We've got a rental firm that lends mini sumo robot kits to schools for competitions. Their staff build each kit once, then it goes out term after term, gets dropped in boxes, grabbed by the wheels and rammed by other robots. They want about 500 a year. It has to drive itself: find the opponent, push it off, and turn back at the 25 mm white border instead of driving out of the ring. Class rules are a 100 x 100 mm gauge and 500 g, no exceptions.

It should see an opponent 350 mm away, ahead or to either side, and reach 0.6 m/s. It must push a 500 g opponent; size the front for 14 N from ahead and 5 N down, which is a robot lying on it. Their lessons are written for 7.4 V and 8.4 W of drive, and they want 18 minutes of driving per charge. The brain is the Nano module they already teach with (two rows of 15 pins, 2.54 mm pitch, rows 15.24 mm apart), and the referee's start module plugs onto three pins at 2.54 mm. Charging is on their shelf, 8.4 V and 0.4 A through a 3.5 x 1.35 mm barrel plug, without opening the robot. Whatever wears out has to be changed at the returns desk with hand tools.

I'd like the whole thing to cost us under 150 euros, bought parts and labour included. Remember we're a small machine shop with an electronics bench: there's money for one small mould and no more tooling than that, and one person does the final assembly.

The designer's answer:

## What the ring asks for

The gauge and the scale decide most things. Everything, including wheel play, has to stay inside 100 x 100 mm, and grip comes from weight, so I want to be near 500 g without risking it. The front sees 14 N from ahead and 5 N down. The drive has to be strong enough that the tyres slip before the motors stall, because a school robot will spend much of its life pushing against something that doesn't move.

## Two wheels and an edge on the floor

Four driven wheels would put all the weight on rubber. Two 33 mm wheels in line on each side take 66 mm of the length, which leaves no place for side sensors. I use two wheels at the rear and let a steel blade touch the ring in front. The blade edge is 83 mm ahead of the axle. I estimate the centre of gravity at 22 mm ahead, so the blade carries 22/83 = 27% of the weight and the tyres 73%. That costs grip, but it keeps the edge down, where it can get under an opponent.

Ballast wins some of the grip back: a 6 mm stainless steel plate of 45 g on the housing's rear wall, between the tyres. Without it I estimate 435 g, wires included, with the centre of gravity at 26 mm and only 2.9 N on the tyres. With it the robot comes to 480 g, the centre of gravity moves to (435 × 26 - 45 × 13)/480 = 22 mm, and the tyres carry 3.4 N. I leave the last 20 g to the scale. Two M3 screws hold the plate, and four holes let a key through to the motors' set screws.

## Motors, and a wheel that reaches back over them

Two bought 4.2 W brushed gearmotors give the 8.4 W. At 400 rpm a 33 mm wheel runs at π x 0.033 x 400/60 = 0.69 m/s. A gearhead twice as fast would need four times the braking distance, and the border leaves little.

Rated torque is 0.118 N·m, or 0.118/0.0165 = 7.2 N at each rim. With about 3.4 N on both tyres together and a friction coefficient near 1, they slip at about 3.4 N in all, far below the motors' 14 N.

The gearhead's face is 40.5 mm from the centre line. A plain hub outside it with a 20 mm tyre would make the robot about 122 mm wide. So the hub is a cup that surrounds the gearhead. The tyre's middle then lies 0.5 mm from the middle of the gearhead's front sleeve, and the shaft hardly bends under a central load. One M4 set screw bears on the shaft's flat. At the 0.38 N·m peak it takes about 380/1.1 = 345 N.

## One solid body

A folded chassis needs separate motor brackets, and each is a joint that can slip when a wheel is grabbed. A casting needs a tool we can't pay for. I mill the body from 6061-T6. Body and hatch come to roughly 200 g by estimate; in steel they would weigh about 2.9 times as much and break the class limit alone. Plastic would give away weight that the tyres can use.

Each motor can slides into a tunnel from the side. An M3 jack screw from the belly lifts it against a 3 mm roof, which sets the axle height. Two M3 set screws from the rear press its flat against a front wall 7.2 mm thick. Holding the peak torque over about 4 mm of half flat takes 380/4 = 95 N of clamping, little for two M3 screws.

To hold the price, this is the only piece milled from solid. Cover, hatch, sensor plate, blade and ballast are flat and laser-cut, with no bends, and the hubs are turned. The one mould goes to the tyres, since grip and wear depend on them: silicone cured directly on a knurled hub.

## The blade

It is 0.6 mm stainless spring steel 301 at 24 degrees, as wide as the body. A bevel on top leaves a lip of 0.3 mm, and both its edges are rounded. A lip of 0.1 mm could cut a hand, and sumo rules commonly allow nothing sharper than a plain 0.25 mm strip, though the thicker lip slides under an opponent less easily. Double-sided tape 16 mm wide holds it, so a bent blade peels off. The 14 N gives under 0.01 MPa of shear over some 1,460 mm² of tape, and a wall stands about 0.2 mm behind the back edge if the tape creeps.

## Fitting the pack behind the front sensor

Two lithium cells give 7.4 V. Between the motor housing and the back of the front sensor there are 24.3 mm. A 14.5 x 21.5 x 47 mm pack lying flat needs 26.6 mm with its foam, play and a wall. On edge it needs 19.6 mm, so it stands on edge in a well that is open below. Foam pads above and below are squeezed from 2 to 1.4 mm.

Pushing until the tyres slip takes about 0.6 A per motor at 6 V. That is 2 x 0.6 x 6/7.4 + 0.12 = 1.09 A from the pack, so 400 mAh lasts about 22 minutes.

## Seeing the opponent and the border

Three bought infrared sensors with 400 mm reach look ahead, left and right from a deck 12 mm above the ring. Two reflective sensors look down from the front corners, 16 mm behind the edge and 1.4 mm above the ring.

With a cautious friction of 0.7 on the tyres alone, braking is about 5 m/s². From 0.5 m/s, with 10 ms of lag, the robot stops in about 30 mm. The edge then hangs 16 + 30 - 25 = 21 mm over the rim, with the centre of gravity still well inside. From 0.69 m/s it hangs about 45 mm over, and the centre of gravity is only 16 mm from the rim. The program therefore searches at 0.5 m/s and, with shorter pulses to the motors, holds the charge to 0.6 m/s, where the edge hangs 16 + 42 - 25 = 33 mm over and the centre of gravity stays 28 mm inside.

## Electronics and wires

One carrier board, 80 x 56 mm, sits on 8 mm spacers. Its rear corners overhang the tyres, so the third screw goes under the Nano, and a nylon rest backs the rear terminals against a screwdriver. The Nano and the motor driver plug into sockets.

A motor that stalls at 3.2 A on 6 V would draw 8.4/1.875 = 4.5 A from a full pack, and the driver's peak is 3.5 A. Each bridge is therefore chopped at 3.2 A, with a resettable fuse behind it; both are only in the wiring notes so far, not among the model's parts. The main switch joins the pack to the charge socket when it is off.

Motor wires rise through ducts in the housing. The supply lead rises through a nylon bush and is tied to the board ahead of the left tyre. No cable crosses a turning joint.

## Building and repairing it

Floor sensors go in first, then motors, ballast, cover, wheels, opponent sensors, sensor plate and board. All terminals are wired before the pack enters from below. The blade goes on last, with the robot on a flat plate so that the whole edge touches.

A wheel comes off with one set screw, reached through its tread. The pack is behind two hatch screws and a plug. A motor slides out sideways once its wheel, three screws and wires are released; the board and cover come off to draw the new one's wires up.

## Check against the brief

- **Gauge:** met as drawn, 99.7 mm long and 99 mm wide, 99.2 mm with both shafts' play. Only 0.3 mm is spare in length, and 0.1 mm of height at the nose shifts the edge by 0.1/tan 24° = 0.22 mm, so the tolerances must be summed and every robot is gauged.
- **Mass:** not shown yet, on an estimate of 480 g, 45 g of it ballast, which sits behind the axle and leaves about 27% on the blade; to be weighed, with the ballast thinned if it is over, and tested for the edge lifting at a hard start, which would call for softer starts.
- **Speed:** 0.69 m/s at 400 rpm, but held to 0.6 with nothing to spare and no encoders; to be timed with a full and a low pack.
- **Supply and drive:** met, 7.4 V and 2 x 4.2 W.
- **18 minutes:** met by calculation, about 22 with a fresh pack; to be tested with aged ones, which must be changed below 18/22 = 82% of their capacity.
- **Seeing 350 mm, three ways:** met by the sensors' 400 mm rating, of which 374 mm lie ahead of the blade; dark opponents, which reflect less, are to be tested.
- **Turning back at the border:** to be tested at 0.5 and 0.6 m/s. At full speed it may strand on the rim, and no sensor sees the border behind it when it reverses, so the program backs only over ground it has just crossed.
- **14 N and 5 N on the front:** met, with low stress in blade and tape: together they bend the blade with about 46 N·mm, or 8 MPa, where 301 spring steel bears over 500.
- **Pushing 500 g:** missed on grip alone, with 3.4 N on the tyres, ballast included, against 4.9 N under the opponent. It still depends on the blade unloading the opponent's wheels, by about a third, which is to be tested. Failing that, the tyres need a silicone with 4.9/3.4 = 1.4 times the opponent's grip.
- **Nano, start module, charging closed:** met, by 2 x 15 sockets 15.24 mm apart, three pins at 2.54 mm and an outside 3.5 x 1.35 mm socket.
- **Wear parts by hand tools:** met, but a worn tyre means a new wheel, and a spare motor must come with its wires soldered on.
- **150 euros:** not costed; bought parts and all labour, from milling to assembly, must be priced before the first order. One milled piece, flat sheet, one mould and brushed motors without encoders serve it. The same hours must show whether one person can assemble 500 a year.
- **Tooling:** met, one small mould.
- **Drops, grabbed wheels, ramming:** not shown. A side blow on the tread bends the 3 mm shaft over a 16.5 mm arm; the buyer must name a drop height to size shaft and gearhead for.

Known weak spots: only 0.4 mm of metal separates the hub's face holes from its M4 thread, the board is open to fingers from above, and the hatch threads are cut straight into aluminium, so the hatch is for pack changes only. Still to change: place the current choppers and fuses on the board, leave out the two holes beside each M4 thread, cover the board, and put steel inserts in the hatch threads.

The driving limits have no shape in the model below: they belong in the Nano's program. Please don't send out a robot until they are in it.

design.py (build123d, millimetres) builds the pieces and their assembly, and ends with product, the parts list, where each made piece names the folder of its shop programs. Its other words: bodies: what moves as one, the first standing still; joins: how the copies of a body hold; joints: a tree, each at 0 in the pose drawn; rolls: how it runs on the floor; cables: drawn only; order: each copy with the way it comes from, and how far; show: about six seconds of the product at work; along: threaded on before the wire is fixed; in_place: wound, tied or threaded where it sits; yearly: how many are made in a year; spec: the ratings, loads, sizes and flows of such a product; drives: what moves each axis. Part 1 of 2:

FILE: design.py
"""Mini sumo robot. x forward, y to its left, z up; the origin lies on the ring under the middle of the axle."""
from math import cos, radians, sin, tan

from build123d import *


# Threads and their holes
M2, M3, M4 = 2, 3, 4
TAP_DRILL = {M2: 1.6, M3: 2.5, M4: 3.3}
PITCH = {M2: 0.4, M3: 0.5, M4: 0.7}
M3_CLEAR = 3.4
DRILL_POINT = 140
PAN_HEAD = {M2: (4.0, 1.6), M3: (5.6, 2.4)}  # ISO 7045: across, high
WASHER_D, WASHER_T = 7, 0.5  # ISO 7089 M3
FLAT_HEAD_D, COUNTERSINK_D = 6.72, 6.9  # ISO 10642 M3

# Wheels
TYRE_D, TYRE_W, TYRE_EDGE = 33, 20, 0.8
AXLE_Z = TYRE_D / 2
HUB_D, HUB_L, HUB_EDGE = 25, 21, 0.4
HUB_Y = 28.5  # inner rim
HUB_PROUD = (HUB_L - TYRE_W) / 2
CUP_D, CUP_DEPTH = 22, 12.6  # the cup reaches back over the gearhead; pushed home, its floor stops on a nylon washer, with the shaft's end play left
HUB_HOLES, HUB_HOLE_D, HUB_HOLE_PCD, HUB_HOLE_EDGE = 6, 3, 15.5, 0.2
GROOVES, GROOVE_W, GROOVE_DEPTH = (1.5, 11), 2, 0.5  # they keep the tyre from walking off
KNURL_ZS = (4, 10.5)  # a straight knurl between them drives the tyre; round the set screw the rim stays plain
LOCK_Z, LOCK_L = 16.5, 6  # M4 set screw on the shaft's flat, which is sighted through the open bore
LOCK_DRILL_PAST = 1.1  # the flat-ended tap drill runs past the axis, and spares the bore's far wall
LOCK_HOLE_D = 5  # way through the tread
LOCK_ANGLE = 74  # below the forward level

# Gearmotor: 6 V, 400 rpm, 48:1, 47 overall
SHAFT_D, SHAFT_L, SHAFT_FLAT, SHAFT_PLAY = 3, 8, 1, 0.02
GEARHEAD_H, GEARHEAD_L, GEARHEAD_PLATE = 13, 10, 1.2
CAN_D, CAN_FLATS, CAN_L, CAN_R, CAP_L, CAP_INSET = 15, 12, 24, 1, 1.5, 1.5
TAG_L, TAG_R = 3.5, 4.5
SLEEVE_D, SLEEVE_L = 5, 2
GEARHEAD_Y = 40.5
CAN_BACK_Y = GEARHEAD_Y - GEARHEAD_L - CAN_L
MOTOR_RPM, MOTOR_RATED, MOTOR_STALL = 400, 0.118, 0.38

# Body
BELLY_Z, DECK_Z, HOUSING_Z, TOP_Z = 1, 12, 27, 28.5
REAR_X, HOUSING_X, DECK_X, WALL_X, NOSE_X = -10, 13.2, 17.5, 51.7, 79.5
HOUSING_Y, BODY_Y = 27.5, 48
REAR_R, DECK_R, ARCH_R, POCKET_R = 1, 2, 4.2, 3.2
REAR_CHAMFER = 1
WALL_FOOT_X, WALL_LEAN = 63.5, 17
STEP_Y, STEP_Z = 41, 25.5  # the wall's lower ends
RELIEF_X, RELIEF_Y = 54.3, 41.5  # gap between the wall's end and the side sensor
NOTCH_Y = 18.2  # seat of the front sensor
CAN_PLAY = (0.3, 0.6)  # behind and under the can, which screws press against its tunnel's front wall and roof
TUNNEL_XS, TUNNEL_ZS, TUNNEL_R = (-CAN_FLATS / 2 - CAN_PLAY[0], CAN_FLATS / 2), (AXLE_Z - CAN_D / 2 - CAN_PLAY[1], AXLE_Z + CAN_D / 2), 3.1
SILL_Z = TUNNEL_ZS[0] + 1.4  # the can's rim stops on it
LEAD_IN = 0.6  # chamfer at the tunnel's mouth
RIB_Y, RIB_BORE_D = 3, 11.5  # rib between the motors, bored for their tags
DUCT_Y = 9.6  # wire ducts beside the rib
CLAMP_YS, CLAMP_L = (-23, -15, 15, 23), 4  # set screws, flush with the rear wall
JACK_Y, JACK_L = 19, 6  # a third set screw, in the belly, lifts each can against the roof
WELL_X, WELL_Y = 30.3, 24.8  # battery well, open below
WELL_FRONT_X, WELL_TOP_Z, WELL_R = 32.8, 25, 2  # its front and end walls back the pack's flat faces to their top
BAY_X, BAY_Z = 50.5, 9.6  # room for the plugs and their slack leads, under the deck
BAY_HOLE, BAY_HOLE_D = (38.5, 20.5), 8  # straight way up for the supply lead
BUSH_BORE, BUSH_L = 5.2, 3  # a nylon bush lines it, flush with the deck
EYE_X, EYE_Y, EYE_Z = 67, 36.5, 4  # floor sensors' seats, in the front corners under the blade
EYE_POCKET, EYE_POCKET_R = (8.6, 16), 2.1
EYE_GROOVE_Z, EYE_WINDOW_X, EYE_WINDOW_L = 6.2, 0.7, 6.6  # groove for their wires; over the solder pads it opens to the blade's tape
EYE_WIRE_X, EYE_WIRE_D, EYE_RELIEF_D, EYE_RELIEF_Z = 54.6, 3.5, 7, 9.6  # the wires turn up through the front wall
BLIND_THREAD = {M2: (6, 7.5), M3: (7, 9)}  # tapped, drilled

# Ballast on the rear wall, between the tyres and within their reach
BALLAST_T, BALLAST_ZS, BALLAST_Y, BALLAST_R = 6, (BELLY_Z, 20), HOUSING_Y - REAR_R, 1
BALLAST_SCREWS, BALLAST_SCREW_L = [(-11, 5.4), (11, 5.4)], 12  # y, z: in the solid floor under the motor tunnels

# Blade
EDGE_X, RAMP_ANGLE = 83, 24
BLADE_T, TAPE_T, BEVEL_ANGLE = 0.6, 0.2, 15
BLADE_LAND, BLADE_ROUND, BLADE_R = 0.3, 0.1, 0.5  # the lip, its rounded edges and the corners spare hands and ring
BLADE_SLIDE = 0.078  # down the ramp, until the rounded edge touches the ring
BLADE_L, BLADE_Y = 21.2, BODY_Y
BLADE_SLOT, BLADE_SLOT_Y, BLADE_SLOT_BACK = (7, 3.4), 39, 10.5
TAPE_FROM, TAPE_TO, TAPE_Y = 4.5, 20.5, 47  # measured back from the edge

# Motor cover and sensor plate
COVER_T, COVER_R = TOP_Z - HOUSING_Z, 1
COVER_XS = (-7.5, TUNNEL_XS[1] - 0.3)  # the step ahead of it keeps it square
COVER_SCREW = (0, 0)
PLATE_T, PLATE_XS, PLATE_Y, PLATE_R = 1, (20.5, 45), 44, 1  # it also roofs the battery well
PLATE_LUG_R = 3.3
PLATE_SLOT_XS, PLATE_SLOT_Y, PLATE_SLOT_R = (28, 41.5), 26, 3  # way up for the sensor and supply leads
GUARD_T, GUARD_Y = 0.2, PLATE_SLOT_Y - PLATE_SLOT_R  # tape round the edges that wires cross

# Opponent sensors: x along the face, y from the face inward
SENSOR_L, SENSOR_DEPTH, SENSOR_H, SENSOR_R = 34, 20, TOP_Z - DECK_Z, 2
SENSOR_CORNER = 6  # bevelled back corner, depth of the case
SENSOR_SUNK_HOLE, SENSOR_SINK = (-13.5, 3.5), 3.2
SENSOR_LEDGE_HOLE, SENSOR_LEDGE_Z, SENSOR_LEDGE = (14.5, 3.3), 11.5, (6.3, 7)
SENSOR_NUT, SENSOR_NUT_DEPTH = (13.5, 9.3), 5  # tapped inserts in the top
SENSOR_LEAD_Z = 13.5
FRAME, FRAME_Z, FRAME_DEPTH = (18, 13), 9.2, 0.3
LENS, LENS_Z, LENS_T = (15.5, 10), 10.3, 1
SIDE_SENSOR_X, SIDE_SENSOR_Y = DECK_X + SENSOR_L / 2, 47.8
FRONT_SENSOR_X = 57.5
SENSOR_SCREW_L = 20

# Floor sensors: y from the pads to the screw
EYE_BOARD, EYE_HOLE_Y, EYE_PAD_Y, EYE_SCREW_L = (8, 13, 1), 4.5, -5, 3
EYE_PINOUT = (0, 1, -1)  # pads VIN, OUT and GND, in grid steps along the sensor's own x

# Hatch in the belly, opened only to change a worn pack; its tongue lets it in one way only
HATCH_XS, HATCH_Y, HATCH_T, HATCH_R, HATCH_GAP = (5, 51), 25, 3, 3.5, 0.3
TONGUE_X, TONGUE_Y, TONGUE_ROOT_R = 60, 6.5, 2
HATCH_SCREWS, HATCH_SCREW_L = [(10, 0), (54.5, 0)], 8  # rear, front
WELL_Z = BELLY_Z + HATCH_T

# Two-cell pack with its protection circuit, standing on edge
PACK, PACK_R, PACK_LEAD_YS = (14.5, 47, 21.5), 2.5, (18.4, 20.8)
PACK_X, PACK_Z = (HOUSING_X + WELL_X) / 2, (WELL_Z + TOP_Z - GUARD_T - PACK[2]) / 2
PAD, PAD_T, PAD_R, PAD_X = (6, 38), 2, 1, 23.5  # soft foam over and under the pack, squeezed by 30%
WRAP_T, WRAP_H, WRAP_NOTCH = 1, 19, 3  # foam tape round the pack, 0.3 clear of the well, notched for the wires

# XT30 plug pair, lying on the hatch
PLUG, PLUG_KEY, PLUG_WALL, PLUG_PITCH = (10.2, 5.2), 1.5, 0.8, 5
PACK_PLUG_L, SUPPLY_PLUG_L, PLUG_NOSE, PLUG_CUP = 5.6, 10.8, 5, (2.6, 2.1)
PLUG_AT = (45, -7.8, WELL_Z + PLUG[1] / 2)  # where the halves meet

# Carrier board
SPACER_L, SPACER_AF, SPACER_STUD = 8, {M2: 4, M3: 5.5}, {M2: 5, M3: 6}
BOARD_XS, BOARD_Y, BOARD_T, BOARD_R = (1.5, 57.5), 40, 1.6, 3
BOARD_Z = TOP_Z + SPACER_L
BOARD_TOP = BOARD_Z + BOARD_T
BOARD_HOLE_D, BOARD_HOLE_XS, BOARD_HOLE_Y = 3.2, (4.5, 54.5), 37
GRID, LEAD_L = 2.54, 3  # 0.1 inch pin grid; leads below a part's seat
MODULE_X, MODULE_Y = 28.2, 17
MODULE, MODULE_ROWS, MODULE_PINS = (43.2, 17.8, 1.6), 6 * GRID, 15  # Arduino Nano outline
SOCKET_H, STRIP, PIN, PIN_PLUGGED = 8.5, 2.5, 0.64, 6
GRIP = 0.04  # by which sockets and header bodies are tighter than their pins
MODULE_Z = BOARD_TOP + SOCKET_H + STRIP
CHIP_X, BUTTON_X, USB_X, ICSP_X = 6.3, -4.5, 18.3, -19.3  # on the module
RESONATOR_AT = (1.9, -4.4)
DIP_ROWS, DIP_SOCKET_H = 3 * GRID, 4
DRIVER = (19.3, 6.4, 3.3)
DIP_SWITCH = (9.2, 9.8, 6.5)
BUZZER_D, BUZZER_H = 12, 9.5
CAPACITOR_D, CAPACITOR_H = 8, 10  # a USB plug passes over it
MAIN_SWITCH = (12.7, 6.6, 5)
CHARGE_SOCKET, CHARGE_AXIS_Z, CHARGE_PLUG = (11.3, 5, 7.2), 4.2, (3.5, 1.35)  # for a 3.5 x 1.35 barrel plug, flush with the board's front edge
SMALL_TERMINAL, LARGE_TERMINAL = (3.5, 7, 9), (5, 7.6, 10)  # pitch, depth, height
WIRE_Z = 2.4  # a terminal's wire entry above the board
DOVETAIL, DOVETAIL_Y = (0.4, 0.9), 1.2  # rib on one end of a terminal, groove in the other: high, wide
MOTOR_WIRE_D, PACK_WIRE_D, SLEEVE_WIRE_D, CORE_D = 1.6, 1.8, 2.6, 1  # 22 AWG, 20 AWG, sleeved three-core lead, 26 AWG
TIE_AT, TIE_SPAN, TIE_HOLE_D = (26.8, 37.3), 5.6, 3  # a cable tie holds the supply lead under the board, ahead of the left tyre
TIE_BAND, TIE_HEAD = (2.5, 1), (4.4, 4.4, 3.4)
TIE_HOLES = [(TIE_AT[0] + end * TIE_SPAN / 2, TIE_AT[1]) for end in (-1, 1)]
REAR_TERMINAL_X, FRONT_TERMINAL_X, TERMINAL_YS = 11.7, 48.4, (-1, -14, -26.6)
MOTOR_TERMINAL_XS, MOTOR_TERMINAL_Y = (20.4, 40), -32
REAR_SPACER = (9.5, MODULE_Y)  # under the module
BOARD_REST = (REAR_SPACER[0], sum(TERMINAL_YS[1:]) / 2)  # takes the screwdriver's push on the rear terminals
SPACERS = [(BOARD_HOLE_XS[1], -BOARD_HOLE_Y), (BOARD_HOLE_XS[1], BOARD_HOLE_Y), REAR_SPACER]
BOARD_HOLES = [(BOARD_HOLE_XS[0], -BOARD_HOLE_Y), (BOARD_HOLE_XS[0], BOARD_HOLE_Y), *SPACERS]

ON_BASE = (Align.CENTER, Align.CENTER, Align.MIN)
HANGING = (Align.CENTER, Align.CENTER, Align.MAX)
SIDES = (-1, 1)  # right, left


def row(count, pitch=GRID, y=0):
    return [((i - (count - 1) / 2) * pitch, y) for i in range(count)]


def two_rows(count, span):
    """Pins of a dual-in-line part, in the order of their numbers."""
    return row(count, y=-span / 2) + row(count, y=span / 2)[::-1]


# Leaded parts of the carrier board: place, turn, pins, drill
LEADED = {
    "A1": ((MODULE_X, MODULE_Y), 0, two_rows(MODULE_PINS, MODULE_ROWS), 1.0),  # module sockets
    "U1": ((30.7, -22.3), 90, two_rows(8, DIP_ROWS), 1.0),  # motor driver
    "SW2": ((24.5, -6.4), 0, two_rows(3, DIP_ROWS), 0.8),  # tactic switch
    "BZ1": ((36.4, -3.9), -90, row(2, 7.6), 0.8),  # buzzer
    "C1": ((53, 10), 90, row(2, 3.5), 0.8),  # bulk capacitor
    "SW1": ((31, 30.5), 180, row(3, 4.7), 1.5),  # main switch
    "J1": ((13.6, 33.3), 180, row(2, LARGE_TERMINAL[0]), 1.3),  # pack
    **{f"J{2 + i}": ((x, MOTOR_TERMINAL_Y), 0, row(2, SMALL_TERMINAL[0]), 1.2) for i, x in enumerate(MOTOR_TERMINAL_XS)},  # right and left motor
    **{f"J{4 + i}": ((REAR_TERMINAL_X, y), -90, row(3, SMALL_TERMINAL[0]), 1.2) for i, y in enumerate(TERMINAL_YS)},  # left, front and right opponent sensor
    **{f"J{7 + i}": ((FRONT_TERMINAL_X, y), 90, row(3, SMALL_TERMINAL[0]), 1.2) for i, y in enumerate(TERMINAL_YS)},  # left floor sensor, spare, right floor sensor
    "J10": ((44, 34.5), 0, row(3), 1.0),  # referee's start module
    "J11": ((BOARD_XS[1] - CHARGE_SOCKET[0] / 2, 29.3), 0, row(2, 5), 1.2),  # charge socket
}
MOTOR_TERMINALS, REAR_TERMINALS, FRONT_TERMINALS = ("J2", "J3"), ("J4", "J5", "J6"), ("J7", "J8", "J9")


def on_board(ref):
    (x, y), turn, _, _ = LEADED[ref]
    return Location((x, y, BOARD_TOP), (0, 0, turn))


def xy(place, x, y):
    spot = (place * Pos(x, y)).position
    return round(spot.X, 3), round(spot.Y, 3)


def pins_of(ref):
    return [xy(on_board(ref), *pin) for pin in LEADED[ref][2]]


def on_axle(side, y, angle=0):
    """z points outward along the axle; x points forward, dipped by the angle."""
    return Plane((0, side * y, AXLE_Z), x_dir=(cos(radians(angle)), 0, -sin(radians(angle))), z_dir=(0, side, 0)).location


def ramp_z(x):
    """Height of the body's ramp, which lies the tape's thickness under the blade."""
    return (EDGE_X - x) * tan(radians(RAMP_ANGLE)) - TAPE_T / cos(radians(RAMP_ANGLE))


def wall_x(z):
    return WALL_FOOT_X - (z - ramp_z(WALL_FOOT_X)) * tan(radians(WALL_LEAN))


SENSOR_PLACES = [  # right, left, front
    Location((SIDE_SENSOR_X, -SIDE_SENSOR_Y, DECK_Z)),
    Location((SIDE_SENSOR_X, SIDE_SENSOR_Y, DECK_Z), (0, 0, 180)),
    Location((FRONT_SENSOR_X, 0, DECK_Z), (0, 0, 90)),
]
SUNK_SCREWS = [xy(place, *SENSOR_SUNK_HOLE) for place in SENSOR_PLACES]
LEDGE_SCREWS = [xy(place, *SENSOR_LEDGE_HOLE) for place in SENSOR_PLACES]
PLATE_SCREWS = [(SIDE_SENSOR_X + SENSOR_NUT[0], side * (SIDE_SENSOR_Y - SENSOR_NUT[1])) for side in SIDES]
EYE_PLACES = [Location((EYE_X, side * EYE_Y, EYE_Z), (0, 0, 90 - 90 * side)) for side in SIDES]
EYE_SCREWS = [xy(place, 0, EYE_HOLE_Y) for place in EYE_PLACES]
EYE_PADS = [xy(place, 0, EYE_PAD_Y) for place in EYE_PLACES]
EYE_WIRES = [(EYE_WIRE_X, y) for _, y in EYE_PADS]
JACK_SCREWS = [(0, side * JACK_Y) for side in SIDES]
BLADE_PLACE = Location((EDGE_X, 0, 0), (0, RAMP_ANGLE, 0)) * Pos(BLADE_SLIDE, 0, 0)

# Outlines seen from above, anticlockwise: x, y, corner radius
BODY_HALF = [(REAR_X, -HOUSING_Y, REAR_R), (DECK_X, -HOUSING_Y, ARCH_R), (DECK_X, -BODY_Y, DECK_R), (NOSE_X, -BODY_Y, 0)]
DUCT = [(PACK_X, DUCT_Y, POCKET_R), (TUNNEL_XS[0], DUCT_Y, POCKET_R), (TUNNEL_XS[0], RIB_Y, POCKET_R), (PACK_X, RIB_Y, POCKET_R)]  # the left one; it runs out into the battery well
WELL_WALL_HALF = [(HOUSING_X, -HOUSING_Y, 0), (WELL_FRONT_X, -HOUSING_Y, WELL_R)]
BAY_HALF = [(HOUSING_X, -WELL_Y, POCKET_R), (BAY_X, -WELL_Y, POCKET_R)]
COVER_HALF = [(x, -HOUSING_Y, COVER_R) for x in COVER_XS]
PLATE_LUG_X, PLATE_LUG_Y = PLATE_SCREWS[1]
PLATE_HALF = [
    (PLATE_XS[0], -PLATE_Y, PLATE_R), (PLATE_XS[1], -PLATE_Y, PLATE_R), (PLATE_XS[1], -PLATE_LUG_Y - PLATE_LUG_R, PLATE_R),
    (PLATE_LUG_X + PLATE_LUG_R, -PLATE_LUG_Y - PLATE_LUG_R, 3), (PLATE_LUG_X + PLATE_LUG_R, -PLATE_LUG_Y + PLATE_LUG_R, 3), (PLATE_XS[1], -PLATE_LUG_Y + PLATE_LUG_R, PLATE_R),
]
TUNNEL = (TUNNEL_XS[1] - TUNNEL_XS[0], TUNNEL_ZS[1] - TUNNEL_ZS[0], TUNNEL_R)  # seen along the axle
TUNNEL_AT = (sum(TUNNEL_XS) / 2, sum(TUNNEL_ZS) / 2)


def hatch_half(gap=0):
    """The hatch's outline, or with a gap its seat's."""
    rear, front, y, tongue, r = HATCH_XS[0] - gap, HATCH_XS[1] + gap, HATCH_Y + gap, TONGUE_Y + gap, HATCH_R + gap
    return [(rear, -y, r), (front, -y, r), (front, -tongue, TONGUE_ROOT_R - gap), (TONGUE_X + gap, -tongue, r)]


def both_halves(half):
    return half + [(x, -y, r) for x, y, r in half[::-1]]


def outline(corners):
    """A polygon with a radius at each corner."""
    with BuildSketch(mode=Mode.PRIVATE) as sketch:
        Polygon(*[(x, y) for x, y, _ in corners], align=None)
        for x, y, r in corners:
            if r:
                fillet(sketch.vertices().sort_by_distance((x, y, 0))[0], r)
    return sketch.sketch


def drill_hole(d, depth):
    """A drilled hole with its point, from z = 0 downward."""
    with BuildPart(mode=Mode.PRIVATE) as hole:
        with BuildSketch(Plane.XZ):
            Polygon((0, 0), (0, -depth - d / 2 / tan(radians(DRILL_POINT / 2))), (d / 2, -depth), (d / 2, 0), align=None)
        revolve(axis=Axis.Z)
    return hole.part


# ---------------------------------------------------------------- made pieces

def make_body():
    with BuildPart() as body:
        extrude(Pos(0, 0, BELLY_Z) * outline(both_halves(BODY_HALF)), TOP_Z - BELLY_Z)
        # Side view: motor housing, sensor deck, front wall and ramp
        with BuildSketch(Plane.XZ):
            Polygon(
                (REAR_X, BELLY_Z), (NOSE_X, BELLY_Z), (NOSE_X, ramp_z(NOSE_X)), (WALL_FOOT_X, ramp_z(WALL_FOOT_X)), (wall_x(TOP_Z), TOP_Z), (WALL_X, TOP_Z),
                (WALL_X, DECK_Z), (HOUSING_X, DECK_Z), (HOUSING_X, TOP_Z), (TUNNEL_XS[1], TOP_Z), (TUNNEL_XS[1], HOUSING_Z),
                (REAR_X + REAR_CHAMFER, HOUSING_Z), (REAR_X, HOUSING_Z - REAR_CHAMFER), align=None)
        extrude(amount=BODY_Y + 1, both=True, mode=Mode.INTERSECT)
        # Front wall: sensor seat, reliefs and lower ends
        with BuildSketch(Plane.XY.offset(DECK_Z)):
            with Locations((WALL_X, 0)):
                Rectangle(2 * (WALL_FOOT_X - WALL_X), 2 * NOTCH_Y)
            with Locations(*[(RELIEF_X - POCKET_R, side * BODY_Y) for side in SIDES]):
                SlotOverall(2 * (BODY_Y - RELIEF_Y), 2 * POCKET_R, rotation=90)
        extrude(amount=TOP_Z, mode=Mode.SUBTRACT)
        with Locations(*[(WALL_X, side * BODY_Y, STEP_Z) for side in SIDES]):
            Box(2 * (WALL_FOOT_X - WALL_X), 2 * (BODY_Y - STEP_Y), TOP_Z, align=ON_BASE, mode=Mode.SUBTRACT)
        # Walls of the battery well
        extrude(Pos(0, 0, DECK_Z) * outline(both_halves(WELL_WALL_HALF)), WELL_TOP_Z - DECK_Z)
        # Motor tunnels, each with its wire duct
        left = Pos(0, 0, SILL_Z) * outline(DUCT)
        for floor in (left, left.mirror(Plane.XZ)):
            extrude(floor, TOP_Z, dir=(0, 0, 1), mode=Mode.SUBTRACT)
        for side in SIDES:
            with BuildSketch(Plane.XZ.offset(-side * CAN_BACK_Y)):
                with Locations(TUNNEL_AT):
                    RectangleRounded(*TUNNEL)
            extrude(amount=-side * BODY_Y, mode=Mode.SUBTRACT)
        ends = body.faces().filter_by(Plane.XZ).filter_by(lambda face: abs(abs(face.center().Y) - HOUSING_Y) < 0.01)
        chamfer([edge for face in ends for mouth in face.inner_wires() for edge in mouth.edges()], LEAD_IN)
        with Locations((0, 0, AXLE_Z)):
            Cylinder(RIB_BORE_D / 2, 2 * DUCT_Y, rotation=(90, 0, 0), mode=Mode.SUBTRACT)
        # Hatch's seat, battery well and plug bay
        extrude(outline(both_halves(hatch_half(HATCH_GAP))), WELL_Z, mode=Mode.SUBTRACT)
        with BuildSketch():
            with Locations((PACK_X, 0)):
                RectangleRounded(WELL_X - HOUSING_X, 2 * WELL_Y, POCKET_R)
        extrude(amount=TOP_Z, mode=Mode.SUBTRACT)
        extrude(outline(both_halves(BAY_HALF)), BAY_Z, mode=Mode.SUBTRACT)
        with Locations((*BAY_HOLE, DECK_Z)):
            Cylinder(BAY_HOLE_D / 2, DECK_Z, align=HANGING, mode=Mode.SUBTRACT)
        # Floor sensors' pockets and wire ways
        with BuildSketch(Plane.XY.offset(EYE_Z)):
            with Locations(*[(EYE_X, side * EYE_Y) for side in SIDES]):
                RectangleRounded(*EYE_POCKET, EYE_POCKET_R)
        extrude(amount=-EYE_Z, mode=Mode.SUBTRACT)
        with BuildSketch():
            with Locations(*[((EYE_WIRE_X + x) / 2, y) for x, y in EYE_PADS]):
                SlotCenterToCenter(EYE_X - EYE_WIRE_X, 2 * EYE_POCKET_R)
        extrude(amount=EYE_GROOVE_Z, mode=Mode.SUBTRACT)
        with BuildSketch():
            with Locations(*[(x + EYE_WINDOW_X, y) for x, y in EYE_PADS]):
                SlotOverall(EYE_WINDOW_L, 2 * EYE_POCKET_R)
        extrude(amount=DECK_Z, mode=Mode.SUBTRACT)
        with Locations(*EYE_WIRES):
            Cylinder(EYE_RELIEF_D / 2, EYE_RELIEF_Z, align=ON_BASE, mode=Mode.SUBTRACT)
            Cylinder(EYE_WIRE_D / 2, TOP_Z, align=ON_BASE, mode=Mode.SUBTRACT)
        # Tapped holes
        blind = {
            M3: [*(Location((x, y, TOP_Z)) for x, y in SPACERS), Location((*HATCH_SCREWS[0], WELL_Z), (180, 0, 0)), *(Location((REAR_X, y, z), (0, -90, 0)) for y, z in BALLAST_SCREWS)],
            M2: [Location((*BOARD_REST, TOP_Z))],
        }
        for size, seats in blind.items():
            tapped, drilled = BLIND_THREAD[size]
            pilot = drill_hole(TAP_DRILL[size], drilled)
            with Locations(*seats):
                add(pilot, mode=Mode.SUBTRACT)
                Cylinder(size / 2, tapped, align=HANGING, mode=Mode.SUBTRACT)
        with Locations(*[(x, y, DECK_Z) for x, y in SUNK_SCREWS + LEDGE_SCREWS + HATCH_SCREWS[1:]]):
            Cylinder(M3 / 2, DECK_Z, align=HANGING, mode=Mode.SUBTRACT)
        with Locations(*EYE_SCREWS):
            Cylinder(M2 / 2, DECK_Z, align=ON_BASE, mode=Mode.SUBTRACT)
        with Locations(*JACK_SCREWS):
            Cylinder(M3 / 2, AXLE_Z, align=ON_BASE, mode=Mode.SUBTRACT)
        with Locations((*COVER_SCREW, HOUSING_Z)):
            Cylinder(M3 / 2, HOUSING_Z - AXLE_Z, align=HANGING, mode=Mode.SUBTRACT)
        with Locations(*[Location((REAR_X, y, AXLE_Z), (0, 90, 0)) for y in CLAMP_YS]):
            Cylinder(M3 / 2, -REAR_X, align=ON_BASE, mode=Mode.SUBTRACT)
    return body.part


def make_motor_cover():
    with BuildPart() as cover:
        extrude(outline(both_halves(COVER_HALF)), COVER_T)
        with Locations(COVER_SCREW):
            Hole(M3_CLEAR / 2)
    return cover.part


def make_hatch():
    """The outer face lies on top."""
    with BuildPart() as hatch:
        extrude(outline(both_halves(hatch_half())), HATCH_T)
        with Locations(*[(x, y, HATCH_T) for x, y in HATCH_SCREWS]):
            CounterSinkHole(M3_CLEAR / 2, COUNTERSINK_D / 2, counter_sink_angle=90)
    return hatch.part


def make_sensor_plate():
    with BuildPart() as plate:
        extrude(outline(both_halves(PLATE_HALF)), PLATE_T)
        with BuildSketch():
            with Locations((sum(PLATE_SLOT_XS) / 2, 0)):
                RectangleRounded(PLATE_SLOT_XS[1] - PLATE_SLOT_XS[0], 2 * PLATE_SLOT_Y, PLATE_SLOT_R)
        extrude(amount=PLATE_T, mode=Mode.SUBTRACT)
        with Locations(*PLATE_SCREWS):
            Hole(M3_CLEAR / 2)
    return plate.part


def make_blade():
    """The edge lies on the y axis, the underside on z = 0."""
    with BuildPart() as blade:
        with BuildSketch(Plane.XZ) as section:
            Polygon((-BLADE_L, 0), (0, 0), (0, BLADE_LAND), ((BLADE_LAND - BLADE_T) / tan(radians(BEVEL_ANGLE)), BLADE_T), (-BLADE_L, BLADE_T), align=None)
            fillet(section.vertices().group_by(Axis.X)[-1], BLADE_ROUND)
        extrude(amount=BLADE_Y, both=True)
        with BuildSketch():
            with Locations((BLADE_ROUND / 2, 0)):  # the corners' rounds cut across the edge's
                RectangleRounded(BLADE_L + BLADE_ROUND / 2, 2 * BLADE_Y, BLADE_R, align=(Align.MAX, Align.CENTER))
            with Locations(*[(-BLADE_SLOT_BACK, side * BLADE_SLOT_Y) for side in SIDES]):
                SlotOverall(*BLADE_SLOT, rotation=90, mode=Mode.SUBTRACT)
        extrude(amount=BLADE_T, mode=Mode.INTERSECT)
    return blade.part


def make_ballast():
    """Lying flat, with its height along x; the outer face lies on top."""
    with BuildPart() as ballast:
        extrude(outline(both_halves([(z, -BALLAST_Y, BALLAST_R) for z in BALLAST_ZS])), BALLAST_T)
        with Locations(*[(AXLE_Z, y) for y in CLAMP_YS]):
            Hole(M3_CLEAR / 2)  # a key's way to the motors' set screws
        with Locations(*[(z, y, BALLAST_T) for y, z in BALLAST_SCREWS]):
            CounterSinkHole(M3_CLEAR / 2, COUNTERSINK_D / 2, counter_sink_angle=90)
    return ballast.part


def make_hub():
    """Axis z, from the cup's rim outward; the set screw lies along +x."""
    with BuildPart() as hub:
        # The rim's knurl is drawn plain
        Cylinder(HUB_D / 2, HUB_L, align=ON_BASE)
        Cylinder(CUP_D / 2, CUP_DEPTH, align=ON_BASE, mode=Mode.SUBTRACT)
        chamfer(hub.edges().filter_by(lambda e: abs(e.center().Z - CUP_DEPTH) > 1).filter_by(GeomType.CIRCLE), HUB_EDGE)
        with BuildSketch(Plane.XZ):
            with Locations(*[(HUB_D / 2, z) for z in GROOVES]):
                Rectangle(2 * GROOVE_DEPTH, GROOVE_W, align=(Align.CENTER, Align.MIN))
        revolve(axis=Axis.Z, mode=Mode.SUBTRACT)
        with Locations(Location((0, 0, CUP_DEPTH), (180, 0, 0))):
            CounterSinkHole(SHAFT_D / 2, SHAFT_D / 2 + HUB_EDGE, HUB_L, 90)  # 3 H7 for the motor's D-shaft
        with Locations((0, 0, HUB_L)):
            CounterSinkHole(SHAFT_D / 2, SHAFT_D / 2 + HUB_HOLE_EDGE, HUB_L, 90)
            with PolarLocations(HUB_HOLE_PCD / 2, HUB_HOLES, start_angle=180 / HUB_HOLES):
                CounterSinkHole(HUB_HOLE_D / 2, HUB_HOLE_D / 2 + HUB_HOLE_EDGE, HUB_L, 90)
        with Locations(Location((0, 0, LOCK_Z), (0, 90, 0))):
            Cylinder(M4 / 2, HUB_D, align=ON_BASE, mode=Mode.SUBTRACT)
            Cylinder(TAP_DRILL[M4] / 2, LOCK_DRILL_PAST, align=HANGING, mode=Mode.SUBTRACT)
    return hub.part


def make_tyre():
    """Moulded on the hub, in the hub's coordinates."""
    with BuildPart() as tyre:
        with BuildSketch(Plane.XZ) as section:
            with Locations((HUB_D / 2, HUB_PROUD)):
                Rectangle((TYRE_D - HUB_D) / 2, TYRE_W, align=Align.MIN)
            fillet(section.vertices().group_by(Axis.X)[-1], TYRE_EDGE)
            with Locations(*[(HUB_D / 2, z) for z in GROOVES]):
                Rectangle(2 * GROOVE_DEPTH, GROOVE_W, align=(Align.CENTER, Align.MIN))
        revolve(axis=Axis.Z)
        with Locations(Location((0, 0, LOCK_Z), (0, 90, 0))):
            Cylinder(LOCK_HOLE_D / 2, TYRE_D, align=ON_BASE, mode=Mode.SUBTRACT)
    return tyre.part


def make_carrier_board():
    with BuildPart() as board:
        with BuildSketch():
            with Locations((sum(BOARD_XS) / 2, 0)):
                RectangleRounded(BOARD_XS[1] - BOARD_XS[0], 2 * BOARD_Y, BOARD_R)
            with Locations(*BOARD_HOLES):
                Circle(BOARD_HOLE_D / 2, mode=Mode.SUBTRACT)
            with Locations(*TIE_HOLES):
                Circle(TIE_HOLE_D / 2, mode=Mode.SUBTRACT)
            for ref, (_, _, _, drill) in LEADED.items():
                with Locations(*pins_of(ref)):
                    Circle(drill / 2, mode=Mode.SUBTRACT)
        extrude(amount=BOARD_T)
    return board.part


def make_battery_pad():
    with BuildPart() as pad:
        with BuildSketch():
            RectangleRounded(*PAD, PAD_R)
        extrude(amount=PAD_T)
    return pad.part


# ---------------------------------------------------------------- gearmotor: z = 0 at the gearhead's face, shaft along +z

def can_section(inset=0):
    with BuildSketch(mode=Mode.PRIVATE) as section:
        Circle(CAN_D / 2 - inset)
        Rectangle(CAN_FLATS - 2 * inset, CAN_D, mode=Mode.INTERSECT)
        fillet(section.vertices(), CAN_R)
    return section.sketch


def make_motor_can():
    with BuildPart() as can:
        extrude(Pos(0, 0, -GEARHEAD_L) * can_section(), -CAN_L)
    return can.part


def make_motor_end_cap():
    back = -GEARHEAD_L - CAN_L
    with BuildPart() as cap:
        extrude(Pos(0, 0, back) * can_section(CAP_INSET), -CAP_L)
        with Locations((0, 0, back - CAP_L)):
            Cylinder(2.2, 1.8, align=HANGING)  # rear bearing boss
    return cap.part


def make_motor_tag():
    with BuildPart() as tag:
        # Its solder joint is sleeved in heat-shrink, and drawn bare
        with BuildSketch(Plane.XZ):
            Polygon((-1.2, 0), (-1.2, 0.7 - TAG_L), (-0.5, -TAG_L), (0.5, -TAG_L), (1.2, 0.7 - TAG_L), (1.2, 0), align=None)
            with Locations((0, 1.2 - TAG_L)):
                Circle(0.5, mode=Mode.SUBTRACT)
        extrude(amount=0.15, both=True)
    return tag.part


def make_suppressor():
    """Disc capacitor across the motor's tags, against brush noise."""
    with BuildPart() as disc:
        Cylinder(2, 1.6)
        fillet(disc.edges().filter_by(GeomType.CIRCLE), 0.6)
        Box(0.5, 2 * TAG_R + 1, 0.5)
    return disc.part


def make_gearhead():
    with BuildPart() as head:
        with BuildSketch():
            RectangleRounded(CAN_FLATS, GEARHEAD_H, 1)
        extrude(amount=-GEARHEAD_L)
        with Locations((0, 0, -SLEEVE_L)):
            Box(CAN_FLATS - 2, GEARHEAD_H - 2, GEARHEAD_L - 2 * SLEEVE_L - GEARHEAD_PLATE, align=HANGING, mode=Mode.SUBTRACT)  # room of the spur stages
        Cylinder(SLEEVE_D / 2, GEARHEAD_L - GEARHEAD_PLATE, align=HANGING, mode=Mode.SUBTRACT)
        with Locations((4.3, 0), (-4.3, 0), (4, 4.4), (-4, -4.4)):
            Cylinder(0.9, GEARHEAD_PLATE, align=HANGING, mode=Mode.SUBTRACT)
    return head.part


def make_gearhead_sleeve():
    with BuildPart() as sleeve:
        Cylinder(SLEEVE_D / 2, SLEEVE_L, align=HANGING)
        Hole((SHAFT_D + SHAFT_PLAY) / 2)
    return sleeve.part


def make_motor_shaft():
    inside = GEARHEAD_L - GEARHEAD_PLATE - 0.2
    with BuildPart() as shaft:
        with Locations((0, 0, -inside)):
            Cylinder((SHAFT_D - SHAFT_PLAY) / 2, inside + SHAFT_L, align=ON_BASE)
        chamfer(shaft.edges().sort_by(Axis.Z)[-1], 0.3)
        with Locations((0, 0, -SLEEVE_L - 0.1)):
            Cylinder(4.2, GEARHEAD_L - 2 * SLEEVE_L - GEARHEAD_PLATE - 0.2, align=HANGING)  # output wheel
        with Locations((SHAFT_FLAT, 0, 1)):
            Box(SHAFT_D, SHAFT_D, SHAFT_L, align=(Align.MIN, Align.CENTER, Align.MIN), mode=Mode.SUBTRACT)
    return shaft.part


# ---------------------------------------------------------------- sensors and pack

def make_opponent_sensor():
    half = SENSOR_L / 2
    with BuildPart() as case:
        extrude(outline([(-half, 0, SENSOR_R), (half, 0, SENSOR_R), (half, SENSOR_DEPTH, SENSOR_R), (SENSOR_CORNER - half, SENSOR_DEPTH, 1), (-half, SENSOR_DEPTH - SENSOR_CORNER, 1)]), SENSOR_H)
        chamfer(case.edges().group_by(Axis.Z)[0] + case.edges().group_by(Axis.Z)[-1], 0.3)
        with Locations((0, 0, FRAME_Z)):
            Box(FRAME[0], 2 * FRAME_DEPTH, FRAME[1], mode=Mode.SUBTRACT)
        with Locations((0, 0, LENS_Z)):
            Box(LENS[0], 2 * (FRAME_DEPTH + LENS_T), LENS[1], mode=Mode.SUBTRACT)
        with BuildSketch(Plane.XY.offset(SENSOR_LEDGE_Z)):
            with Locations((half, 0)):
                RectangleRounded(2 * SENSOR_LEDGE[0], 2 * SENSOR_LEDGE[1], 3)
        extrude(amount=SENSOR_H, mode=Mode.SUBTRACT)
        with Locations((*SENSOR_SUNK_HOLE, SENSOR_H)):
            CounterBoreHole(1.6, 2.9, SENSOR_SINK)
        with Locations(SENSOR_LEDGE_HOLE):
            Hole(1.6)
        with Locations(*[(side * SENSOR_NUT[0], SENSOR_NUT[1], SENSOR_H) for side in SIDES]):
            Hole(M3 / 2, SENSOR_NUT_DEPTH)
    return case.part


def make_sensor_window():
    with BuildPart() as window:
        with Locations((0, FRAME_DEPTH + LENS_T / 2, LENS_Z)):
            Box(LENS[0], LENS_T, LENS[1])
    return window.part


def make_floor_sensor():
    """The board's back lies on z = 0; its parts look down."""
    with BuildPart() as eye:
        Box(*EYE_BOARD, align=HANGING)
        with Locations((0, EYE_HOLE_Y)):
            Hole(1.1)
        with Locations(*row(3, y=EYE_PAD_Y)):
            Hole(0.45)
        with Locations((0, 0, -EYE_BOARD[2])):
            with Locations((-2.9, 1.5), (2.9, 1.5)):
                Box(0.8, 1.6, 0.45, align=HANGING)  # resistors
            with Locations((0, 1.2)):
                Box(1.6, 0.8, 0.45, align=HANGING)
    return eye.part


def make_floor_sensor_optics():
    with BuildPart() as optics:
        with Locations((0, -1.5, -EYE_BOARD[2])):
            Box(2.9, 3.6, 1.6, align=HANGING)
            with Locations((0, -0.8, -1.6), (0, 0.8, -1.6)):
                Box(1.6, 0.9, 0.3, mode=Mode.SUBTRACT)  # emitter and receiver
    return optics.part


def make_battery():
    with BuildPart() as pack:
        Box(*PACK, align=ON_BASE)
        fillet(pack.edges(), PACK_R)
    return pack.part


def make_pack_wrap():
    with BuildPart() as wrap:
        with BuildSketch(Plane.XY.offset((PACK[2] - WRAP_H) / 2)):
            RectangleRounded(PACK[0] + 2 * WRAP_T, PACK[1] + 2 * WRAP_T, PACK_R + WRAP_T)
            RectangleRounded(*PACK[:2], PACK_R, mode=Mode.SUBTRACT)
        extrude(amount=WRAP_H)
        with Locations((PACK[0] / 2, sum(PACK_LEAD_YS) / 2, PACK_R)):
            Box(4 * WRAP_T, 2 * WRAP_NOTCH, WRAP_NOTCH, mode=Mode.SUBTRACT)
    return wrap.part


def plug_section(inset=0):
    """Across the XT30's axis; two bevelled corners key it."""
    with BuildSketch(mode=Mode.PRIVATE) as section:
        Rectangle(PLUG[0] - 2 * inset, PLUG[1] - 2 * inset)
        chamfer(section.vertices().group_by(Axis.X)[-1], PLUG_KEY - inset / 2)
    return section.sketch


def make_pack_plug():
    """The live half; z = 0 where the halves meet."""
    with BuildPart() as plug:
        # Its two sockets and the other half's pins are left out
        extrude(plug_section(), -PACK_PLUG_L)
        extrude(plug_section(PLUG_WALL), PLUG_NOSE)
        with Locations(*[(x, y, -PACK_PLUG_L) for x, y in row(2, PLUG_PITCH)]):
            Cylinder(PLUG_CUP[0] / 2, PLUG_CUP[1], align=HANGING)  # sleeved solder cups
    return plug.part


def make_supply_plug():
    with BuildPart() as plug:
        extrude(plug_section(), SUPPLY_PLUG_L)
        extrude(plug_section(PLUG_WALL + GRIP / 2), PLUG_NOSE + 0.3, mode=Mode.SUBTRACT)
        with Locations(*[(x, y, SUPPLY_PLUG_L) for x, y in row(2, PLUG_PITCH)]):
            Cylinder(PLUG_CUP[0] / 2, PLUG_CUP[1], align=ON_BASE)
    return plug.part


# ---------------------------------------------------------------- parts of the carrier board: z = 0 on its top

def leads(ref, play=0.3, pins=None):
    """A leaded part's legs, inside the open BuildPart."""
    with Locations(*(pins or LEADED[ref][2])):
        Cylinder((LEADED[ref][3] - play) / 2, LEAD_L, align=HANGING)


def make_terminal(poles, size):
    """Wire entries look toward -y."""
    pitch, depth, height = size
    top, half = pitch / 2 + 0.5, poles * pitch / 2 + 0.15
    with BuildPart() as housing:
        with BuildSketch(Plane.YZ):
            Polygon((-depth / 2, 0), (depth / 2, 0), (depth / 2, height / 2), (top + 0.3, height / 2 + 1), (top, height), (-top, height), (-depth / 2, height / 2 + 0.5), align=None)
        extrude(amount=half, both=True)
        chamfer(housing.edges().group_by(Axis.Z)[-1], 0.25)
        for end, mode in ((-1, Mode.ADD), (1, Mode.SUBTRACT)):
            with Locations((end * half, DOVETAIL_Y)):
                Box(*DOVETAIL, 0.6 * height, align=(Align.MAX, Align.CENTER, Align.MIN), mode=mode)  # its flanks are drawn square
        with Locations(*row(poles, pitch)):
            with Locations((0, pitch / 2, WIRE_Z)):
                Box(pitch - 0.8, depth, 3.8, align=(Align.CENTER, Align.MAX, Align.CENTER), mode=Mode.SUBTRACT)
            with Locations((0, 0, WIRE_Z)):
                Cylinder(pitch / 2 - 0.42, height, align=ON_BASE, mode=Mode.SUBTRACT)
            Cylinder(0.45, WIRE_Z, align=ON_BASE, mode=Mode.SUBTRACT)
            with Locations((0, depth / 2, WIRE_Z)):
                Box(0.8, 1.6, 1.2, mode=Mode.SUBTRACT)  # window in the back
    return housing.part


def make_terminal_clamp(size):
    """Cage, slotted screw and solder pin of one pole."""
    pitch, _, height = size
    with BuildPart() as clamp:
        with Locations((0, 0, WIRE_Z)):
            Box(pitch - 0.8, pitch, 3.8)
            Cylinder(pitch / 2 - 0.5, height - WIRE_Z - 1.8, align=ON_BASE)
            Cylinder(0.45, WIRE_Z + LEAD_L, align=HANGING)
            Box(pitch - 1.5, pitch, 2.2, mode=Mode.SUBTRACT)
        with Locations((0, 0, height - 1.8)):
            Box(0.5, pitch, 1.2, mode=Mode.SUBTRACT)
    return clamp.part


def make_socket_strip():
    with BuildPart() as strip:
        Box(MODULE_PINS * GRID, STRIP, SOCKET_H, align=ON_BASE)
        with Locations(*[(x, y, SOCKET_H) for x, y in row(MODULE_PINS)]):
            Box(PIN - GRIP, PIN - GRIP, PIN_PLUGGED + 0.5, align=HANGING, mode=Mode.SUBTRACT)
        leads("A1", pins=row(MODULE_PINS))
    return strip.part


def make_driver_socket():
    with BuildPart() as socket:
        Box(8 * GRID, DIP_ROWS + STRIP, DIP_SOCKET_H, align=ON_BASE)
        with Locations((0, 0, DIP_SOCKET_H)):
            Box(8 * GRID, DIP_ROWS - STRIP, 1.2, align=HANGING, mode=Mode.SUBTRACT)
            with Locations(*LEADED["U1"][2]):
                Box(0.5 - GRIP, 0.3 - GRIP, 3, align=HANGING, mode=Mode.SUBTRACT)
        leads("U1")
    return socket.part


def make_motor_driver():
    """DIP-16; z = 0 on the socket."""
    with BuildPart() as chip:
        with Locations((0, 0, 0.3)):
            Box(*DRIVER, align=ON_BASE)
        chamfer(chip.edges().group_by(Axis.Z)[-1], 0.3)
        with Locations((-DRIVER[0] / 2, 0, DRIVER[2] + 0.3)):
            Hole(1, 0.8)  # pin 1 notch
    return chip.part


def make_driver_legs():
    with BuildPart() as legs:
        for x, y in LEADED["U1"][2]:
            with Locations((x, y, 0)):
                Box(1.3, 0.3, 2, align=ON_BASE)
                Box(0.5, 0.3, 2.8, align=HANGING)
            with Locations((x, (y + DRIVER[1] / 2 * y / abs(y)) / 2, 2)):
                Box(1.3, (DIP_ROWS - DRIVER[1]) / 2, 0.3, align=HANGING)
    return legs.part


def make_tactic_switch():
    with BuildPart() as switch:
        Box(*DIP_SWITCH, align=ON_BASE)
        chamfer(switch.edges().group_by(Axis.Z)[-1], 0.2)
        with Locations(*[(x, y, DIP_SWITCH[2]) for x, y in row(3)]):
            Box(1.5, 4.2, 1, align=HANGING, mode=Mode.SUBTRACT)
        leads("SW2")
    return switch.part


def make_tactic_slider():
    with BuildPart() as slider:
        Box(1.5, 4.2, 0.6, align=ON_BASE)
        with Locations((0, 1.2)):
            Box(1.5, 1.6, 1.9, align=ON_BASE)
    return slider.part


def make_buzzer():
    with BuildPart() as buzzer:
        Cylinder(BUZZER_D / 2, BUZZER_H, align=ON_BASE)
        fillet(buzzer.edges().sort_by(Axis.Z)[-1], 0.4)
        with Locations((0, 0, BUZZER_H)):
            Hole(1.2, 3)  # sound hole
        leads("BZ1")
    return buzzer.part


def make_capacitor():
    with BuildPart() as can:
        Cylinder(CAPACITOR_D / 2, CAPACITOR_H, align=ON_BASE)
        fillet(can.edges().sort_by(Axis.Z)[-1], 0.7)
        with Locations((0, 0, 2)):
            Torus(CAPACITOR_D / 2 + 0.2, 0.6, mode=Mode.SUBTRACT)  # crimp over the seal
        leads("C1")
    return can.part


def make_main_switch():
    with BuildPart() as switch:
        Box(*MAIN_SWITCH, align=ON_BASE)
        with Locations((-1.2, -MAIN_SWITCH[1] / 2, MAIN_SWITCH[2] / 2)):
            Box(3, 3.5, 2, align=(Align.CENTER, Align.MAX, Align.CENTER))  # knob, at on
        leads("SW1")
    return switch.part


def make_charge_socket():
    """Barrel socket, mouth toward +x."""
    sleeve, pin = CHARGE_PLUG
    with BuildPart() as socket:
        Box(*CHARGE_SOCKET, align=ON_BASE)
        with BuildSketch(Plane.YZ.offset(CHARGE_SOCKET[0] / 2)):
            with Locations((0, CHARGE_AXIS_Z)):
                Circle(sleeve / 2 + 0.2)
                Circle(pin / 2 - 0.025, mode=Mode.SUBTRACT)
        extrude(amount=-8, mode=Mode.SUBTRACT)
        leads("J11")
    return socket.part


def make_header(pins):
    with BuildPart() as header:
        with Locations(*pins):
            Box(GRID, GRID, STRIP, align=ON_BASE)
            Box(PIN - GRIP, PIN - GRIP, STRIP, align=ON_BASE, mode=Mode.SUBTRACT)
    return header.part


def make_header_pins(pins, below, above):
    with BuildPart() as posts:
        with Locations(*[(x, y, -below) for x, y in pins]):
            Box(PIN, PIN, below + above, align=ON_BASE)
    return posts.part


# ---------------------------------------------------------------- plug-in module: z = 0 on its board's underside

ICSP_PINS = [(ICSP_X + x, y) for y, x in two_rows(3, GRID)]


def make_module_board():
    length, width, thick = MODULE
    with BuildPart() as board:
        with BuildSketch():
            Rectangle(length, width)
            with GridLocations(length - GRID, MODULE_ROWS, 2, 2):
                Circle(0.8, mode=Mode.SUBTRACT)
            with Locations(*LEADED["A1"][2], *ICSP_PINS):
                Rectangle(PIN, PIN, mode=Mode.SUBTRACT)
        extrude(amount=thick)
        with Locations((-8, 0)):
            Box(6.5, 3.5, 1.6, align=HANGING)  # 5 V regulator
        with Locations((8, 0)):
            Box(10, 4, 1.5, align=HANGING)  # USB bridge
    return board.part


def make_module_pins():
    with BuildPart() as pins:
        add(make_header_pins(LEADED["A1"][2], STRIP + PIN_PLUGGED, MODULE[2] + 1.1))
        with Locations(*[(x, y, MODULE[2]) for x, y in LEADED["A1"][2]]):
            Cone(0.9, 0.47, 0.6, align=ON_BASE)  # solder fillets
    return pins.part


def make_processor():
    """TQFP-32."""
    with BuildPart() as chip:
        Box(7, 7, 1.1, align=ON_BASE)
        chamfer(chip.edges().group_by(Axis.Z)[-1], 0.2)
    return chip.part


def make_processor_legs():
    with BuildPart() as legs:
        with PolarLocations(4, 4):
            with GridLocations(0, 0.8, 1, 8):
                Box(1, 0.4, 0.6, align=ON_BASE)
    return legs.part


def make_usb_socket():
    """USB mini-B receptacle, mouth toward +x."""
    with BuildPart() as shell:
        with BuildSketch(Plane.YZ):
            Polygon((-3.3, 0), (3.3, 0), (3.3, 1.3), (3.85, 2), (3.85, 3.9), (-3.85, 3.9), (-3.85, 2), (-3.3, 1.3), align=None)
        extrude(amount=4.6, both=True)
        with BuildSketch(Plane.YZ.offset(4.6)):
            Polygon((-2.9, 0.4), (2.9, 0.4), (2.9, 1.45), (3.45, 2.15), (3.45, 3.5), (-3.45, 3.5), (-3.45, 2.15), (-2.9, 1.45), align=None)
            with Locations((0, 2.4)):
                Rectangle(5, 1, mode=Mode.SUBTRACT)  # tongue
        extrude(amount=-6, mode=Mode.SUBTRACT)
        with Locations((1.5, -1.8, 3.9), (1.5, 1.8, 3.9)):
            Box(3.5, 0.7, 1, mode=Mode.SUBTRACT)  # spring fingers
        with GridLocations(5.5, 7.6, 2, 2):
            Box(1.8, 1.4, 0.4, align=ON_BASE)  # solder tabs
        with Locations((-4.6, 0)):
            with GridLocations(0, 0.8, 1, 5):
                Box(2, 0.4, 0.3, align=ON_BASE)  # contact tails
    return shell.part


def make_reset_button():
    with BuildPart() as button:
        Box(3.6, 6, 1.8, align=ON_BASE)
        Box(1.4, 2.8, 2.5, align=ON_BASE)
        Box(1, 8, 0.3, align=ON_BASE)
    return button.part


def make_resonator():
    """16 MHz, beside the processor."""
    with BuildPart() as resonator:
        Box(3.2, 1.3, 0.9, align=ON_BASE)
    return resonator.part


def make_module_lamps():
    """Four status lamps and their resistors."""
    with BuildPart() as lamps:
        with Locations((-11.4, 0)):
            with GridLocations(3.2, 1.9, 2, 4):
                Box(2, 1.2, 0.6, align=ON_BASE)
    return lamps.part


# ---------------------------------------------------------------- fasteners: z = 0 on the face that bears

def make_pan_screw(d, length):
    across, high = PAN_HEAD[d]
    with BuildPart() as screw:
        with BuildSketch(Plane.XZ):
            with BuildLine():
                Polyline((0.29 * across, high), (0, high), (0, -length), (0.38 * d, -length), (d / 2, 0.12 * d - length), (d / 2, 0), (across / 2, 0), (across / 2, 0.45 * high))
                RadiusArc((across / 2, 0.45 * high), (0.29 * across, high), -0.35 * across)
            make_face()
        revolve(axis=Axis.Z)
        with Locations((0, 0, high)):
            for turn in (0, 90):
                Box(d, 0.22 * d, 0.6 * high, rotation=(0, 0, turn), align=HANGING, mode=Mode.SUBTRACT)
    return screw.part


def hex_socket(across_flats, z, depth):
    """A key's socket, inside the open BuildPart."""
    with BuildSketch(Plane.XY.offset(z), mode=Mode.PRIVATE) as socket:
        RegularPolygon(across_flats / 2, 6, major_radius=False)
    extrude(socket.sketch, -depth, mode=Mode.SUBTRACT)

def make_cap_screw(length):
    """ISO 4762 M3."""
    with BuildPart() as screw:
        Cylinder(2.75, 3, align=ON_BASE)
        Cylinder(M3 / 2, length, align=HANGING)
        chamfer(screw.edges().group_by(Axis.Z)[0] + screw.edges().group_by(Axis.Z)[-1], 0.3)
        hex_socket(2.5, 3, 1.8)
    return screw.part


def make_button_screw(length):
    """ISO 7380 M3."""
    with BuildPart() as screw:
        with BuildSketch(Plane.XZ):
            with BuildLine():
                Polyline((1.25, 1.65), (0, 1.65), (0, -length), (1.15, -length), (M3 / 2, 0.35 - length), (M3 / 2, 0), (2.85, 0), (2.85, 0.25))
                RadiusArc((2.85, 0.25), (1.25, 1.65), -3.2)
            make_face()
        revolve(axis=Axis.Z)
        hex_socket(2, 1.65, 1.1)
    return screw.part


def make_countersunk_screw(length):
    """ISO 10642 M3; z = 0 on its top."""
    with BuildPart() as screw:
        Cylinder(M3 / 2, length, align=HANGING)
        chamfer(screw.edges().sort_by(Axis.Z)[0], 0.3)
        Cone(M3 / 2, FLAT_HEAD_D / 2, (FLAT_HEAD_D - M3) / 2, align=HANGING)
        hex_socket(2, 0, 1.1)
    return screw.part


def make_set_screw(d, length):
    """ISO 4026; z = 0 on its top."""
    with BuildPart() as screw:
        Cylinder(d / 2, length, align=HANGING)
        chamfer(screw.edges().sort_by(Axis.Z)[0], 0.12 * d)
        hex_socket(d / 2, 0, 0.39 * length)
    return screw.part


def make_washer():
    with BuildPart() as washer:
        Cylinder(WASHER_D / 2, WASHER_T, align=ON_BASE)
        Hole(1.6)
    return washer.part


def make_spacer(d):
    with BuildPart() as spacer:
        with BuildSketch():
            RegularPolygon(SPACER_AF[d] / 2, 6, major_radius=False, rotation=30)
        extrude(amount=SPACER_L)
        Cylinder(d / 2, SPACER_STUD[d], align=HANGING)
        chamfer(spacer.edges().sort_by(Axis.Z)[0], 0.1 * d)
        with Locations((0, 0, SPACER_L)):
            Hole(d / 2, SPACER_STUD[d])
    return spacer.part


def make_edge_guard():
    """Wound round the sensor plate's rear strip, in the plate's coordinates."""
    strip = PLATE_SLOT_XS[0] - PLATE_XS[0]
    with BuildPart() as guard:
        with BuildSketch(Plane.XZ):
            with Locations((PLATE_XS[0] + strip / 2, PLATE_T / 2)):
                RectangleRounded(strip + 2 * GUARD_T, PLATE_T + 2 * GUARD_T, GUARD_T)
                Rectangle(strip, PLATE_T, mode=Mode.SUBTRACT)
        extrude(amount=GUARD_Y, both=True)
    return guard.part


def make_lead_bush():
    with BuildPart() as bush:
        Cylinder(BAY_HOLE_D / 2, BUSH_L, align=HANGING)
        Hole(BUSH_BORE / 2)
    return bush.part


def make_cable_tie():
    """Through its two holes and round the supply wires; z = 0 on the board's top."""
    width, thick = TIE_BAND
    high = BOARD_T + PACK_WIRE_D
    with BuildPart() as tie:
        with BuildSketch(Plane.XZ):
            with Locations((0, -high / 2)):
                RectangleRounded(TIE_SPAN + thick, high + 2 * thick, thick)
                Rectangle(TIE_SPAN - thick, high, mode=Mode.SUBTRACT)
        extrude(amount=width / 2, both=True)
        with Locations((-TIE_SPAN / 2, 0)):
            Box(*TIE_HEAD, align=ON_BASE)
    return tie.part


def make_blade_tape():
    """In the blade's coordinates."""
    with BuildPart() as tape:
        with Locations((-(TAPE_FROM + TAPE_TO) / 2, 0)):
            Box(TAPE_TO - TAPE_FROM, 2 * TAPE_Y, TAPE_T, align=HANGING)
    return tape.part


if __name__ == "__main__":
    hub, tyre, shaft, lock, suppressor = make_hub(), make_tyre(), make_motor_shaft(), make_set_screw(M4, LOCK_L), make_suppressor()
    can, end_cap, tag, gearhead, sleeve = make_motor_can(), make_motor_end_cap(), make_motor_tag(), make_gearhead(), make_gearhead_sleeve()
    sensor, window, eye, optics = make_opponent_sensor(), make_sensor_window(), make_floor_sensor(), make_floor_sensor_optics()
    clamp_screw, short_screw, long_screw, eye_screw = make_set_screw(M3, CLAMP_L), make_pan_screw(M3, 6), make_pan_screw(M3, SENSOR_SCREW_L), make_pan_screw(M2, EYE_SCREW_L)
    sunk_screw, plate_screw, washer, spacer = make_cap_screw(SENSOR_SCREW_L), make_button_screw(5), make_washer(), make_spacer(M3)
    pad, hatch_screw, jack_screw, thrust_washer = make_battery_pad(), make_countersunk_screw(HATCH_SCREW_L), make_set_screw(M3, JACK_L), make_washer()
    ballast_screw = make_countersunk_screw(BALLAST_SCREW_L)
    sensor_terminal, motor_terminal = make_terminal(3, SMALL_TERMINAL), make_terminal(2, SMALL_TERMINAL)
    small_clamp, large_clamp = make_terminal_clamp(SMALL_TERMINAL), make_terminal_clamp(LARGE_TERMINAL)
    socket, pin_strip, slider = make_socket_strip(), make_header(row(MODULE_PINS)), make_tactic_slider()
    wheels = [on_axle(side, HUB_Y, LOCK_ANGLE) for side in SIDES]
    motors = [on_axle(side, GEARHEAD_Y) for side in SIDES]
    module = Location((MODULE_X, MODULE_Y, MODULE_Z))
    module_top = module * Pos(0, 0, MODULE[2])
    ledge_z = DECK_Z + SENSOR_LEDGE_Z
    plugs = Location(PLUG_AT, (-90, 0, 0))

    assembly = Compound(children=[
        Location((0, 0, 0)) * make_body(),  # Body-1
        Location((0, 0, HOUSING_Z)) * make_motor_cover(),  # Motor cover-1
        Location((0, 0, TOP_Z)) * make_sensor_plate(),  # Sensor plate-1
        Location((0, 0, TOP_Z)) * make_edge_guard(),  # Edge guard-1
        BLADE_PLACE * make_blade(),  # Blade-1
        BLADE_PLACE * make_blade_tape(),  # Blade tape-1
        Location((REAR_X, 0, 0), (0, -90, 0)) * make_ballast(),  # Ballast-1
        *[Location((REAR_X - BALLAST_T + (COUNTERSINK_D - FLAT_HEAD_D) / 2, y, z), (0, -90, 0)) * ballast_screw for y, z in BALLAST_SCREWS],  # Ballast screw
        *[place * hub for place in wheels],  # Hub
        *[place * tyre for place in wheels],  # Tyre
        *[place * Location((SHAFT_FLAT + LOCK_L, 0, LOCK_Z), (0, 90, 0)) * lock for place in wheels],  # Hub set screw
        *[place * can for place in motors],  # Motor can
        *[place * end_cap for place in motors],  # Motor end cap
        *[place * Pos(0, y, -GEARHEAD_L - CAN_L - CAP_L) * tag for place in motors for y in (-TAG_R, TAG_R)],  # Motor tag
        *[place * Pos(0, 0, -GEARHEAD_L - CAN_L - CAP_L - TAG_L - 0.25) * suppressor for place in motors],  # Suppressor
        *[place * gearhead for place in motors],  # Gearhead
        *[place * Pos(0, 0, z) * sleeve for place in motors for z in (0, GEARHEAD_PLATE + SLEEVE_L - GEARHEAD_L)],  # Gearhead sleeve
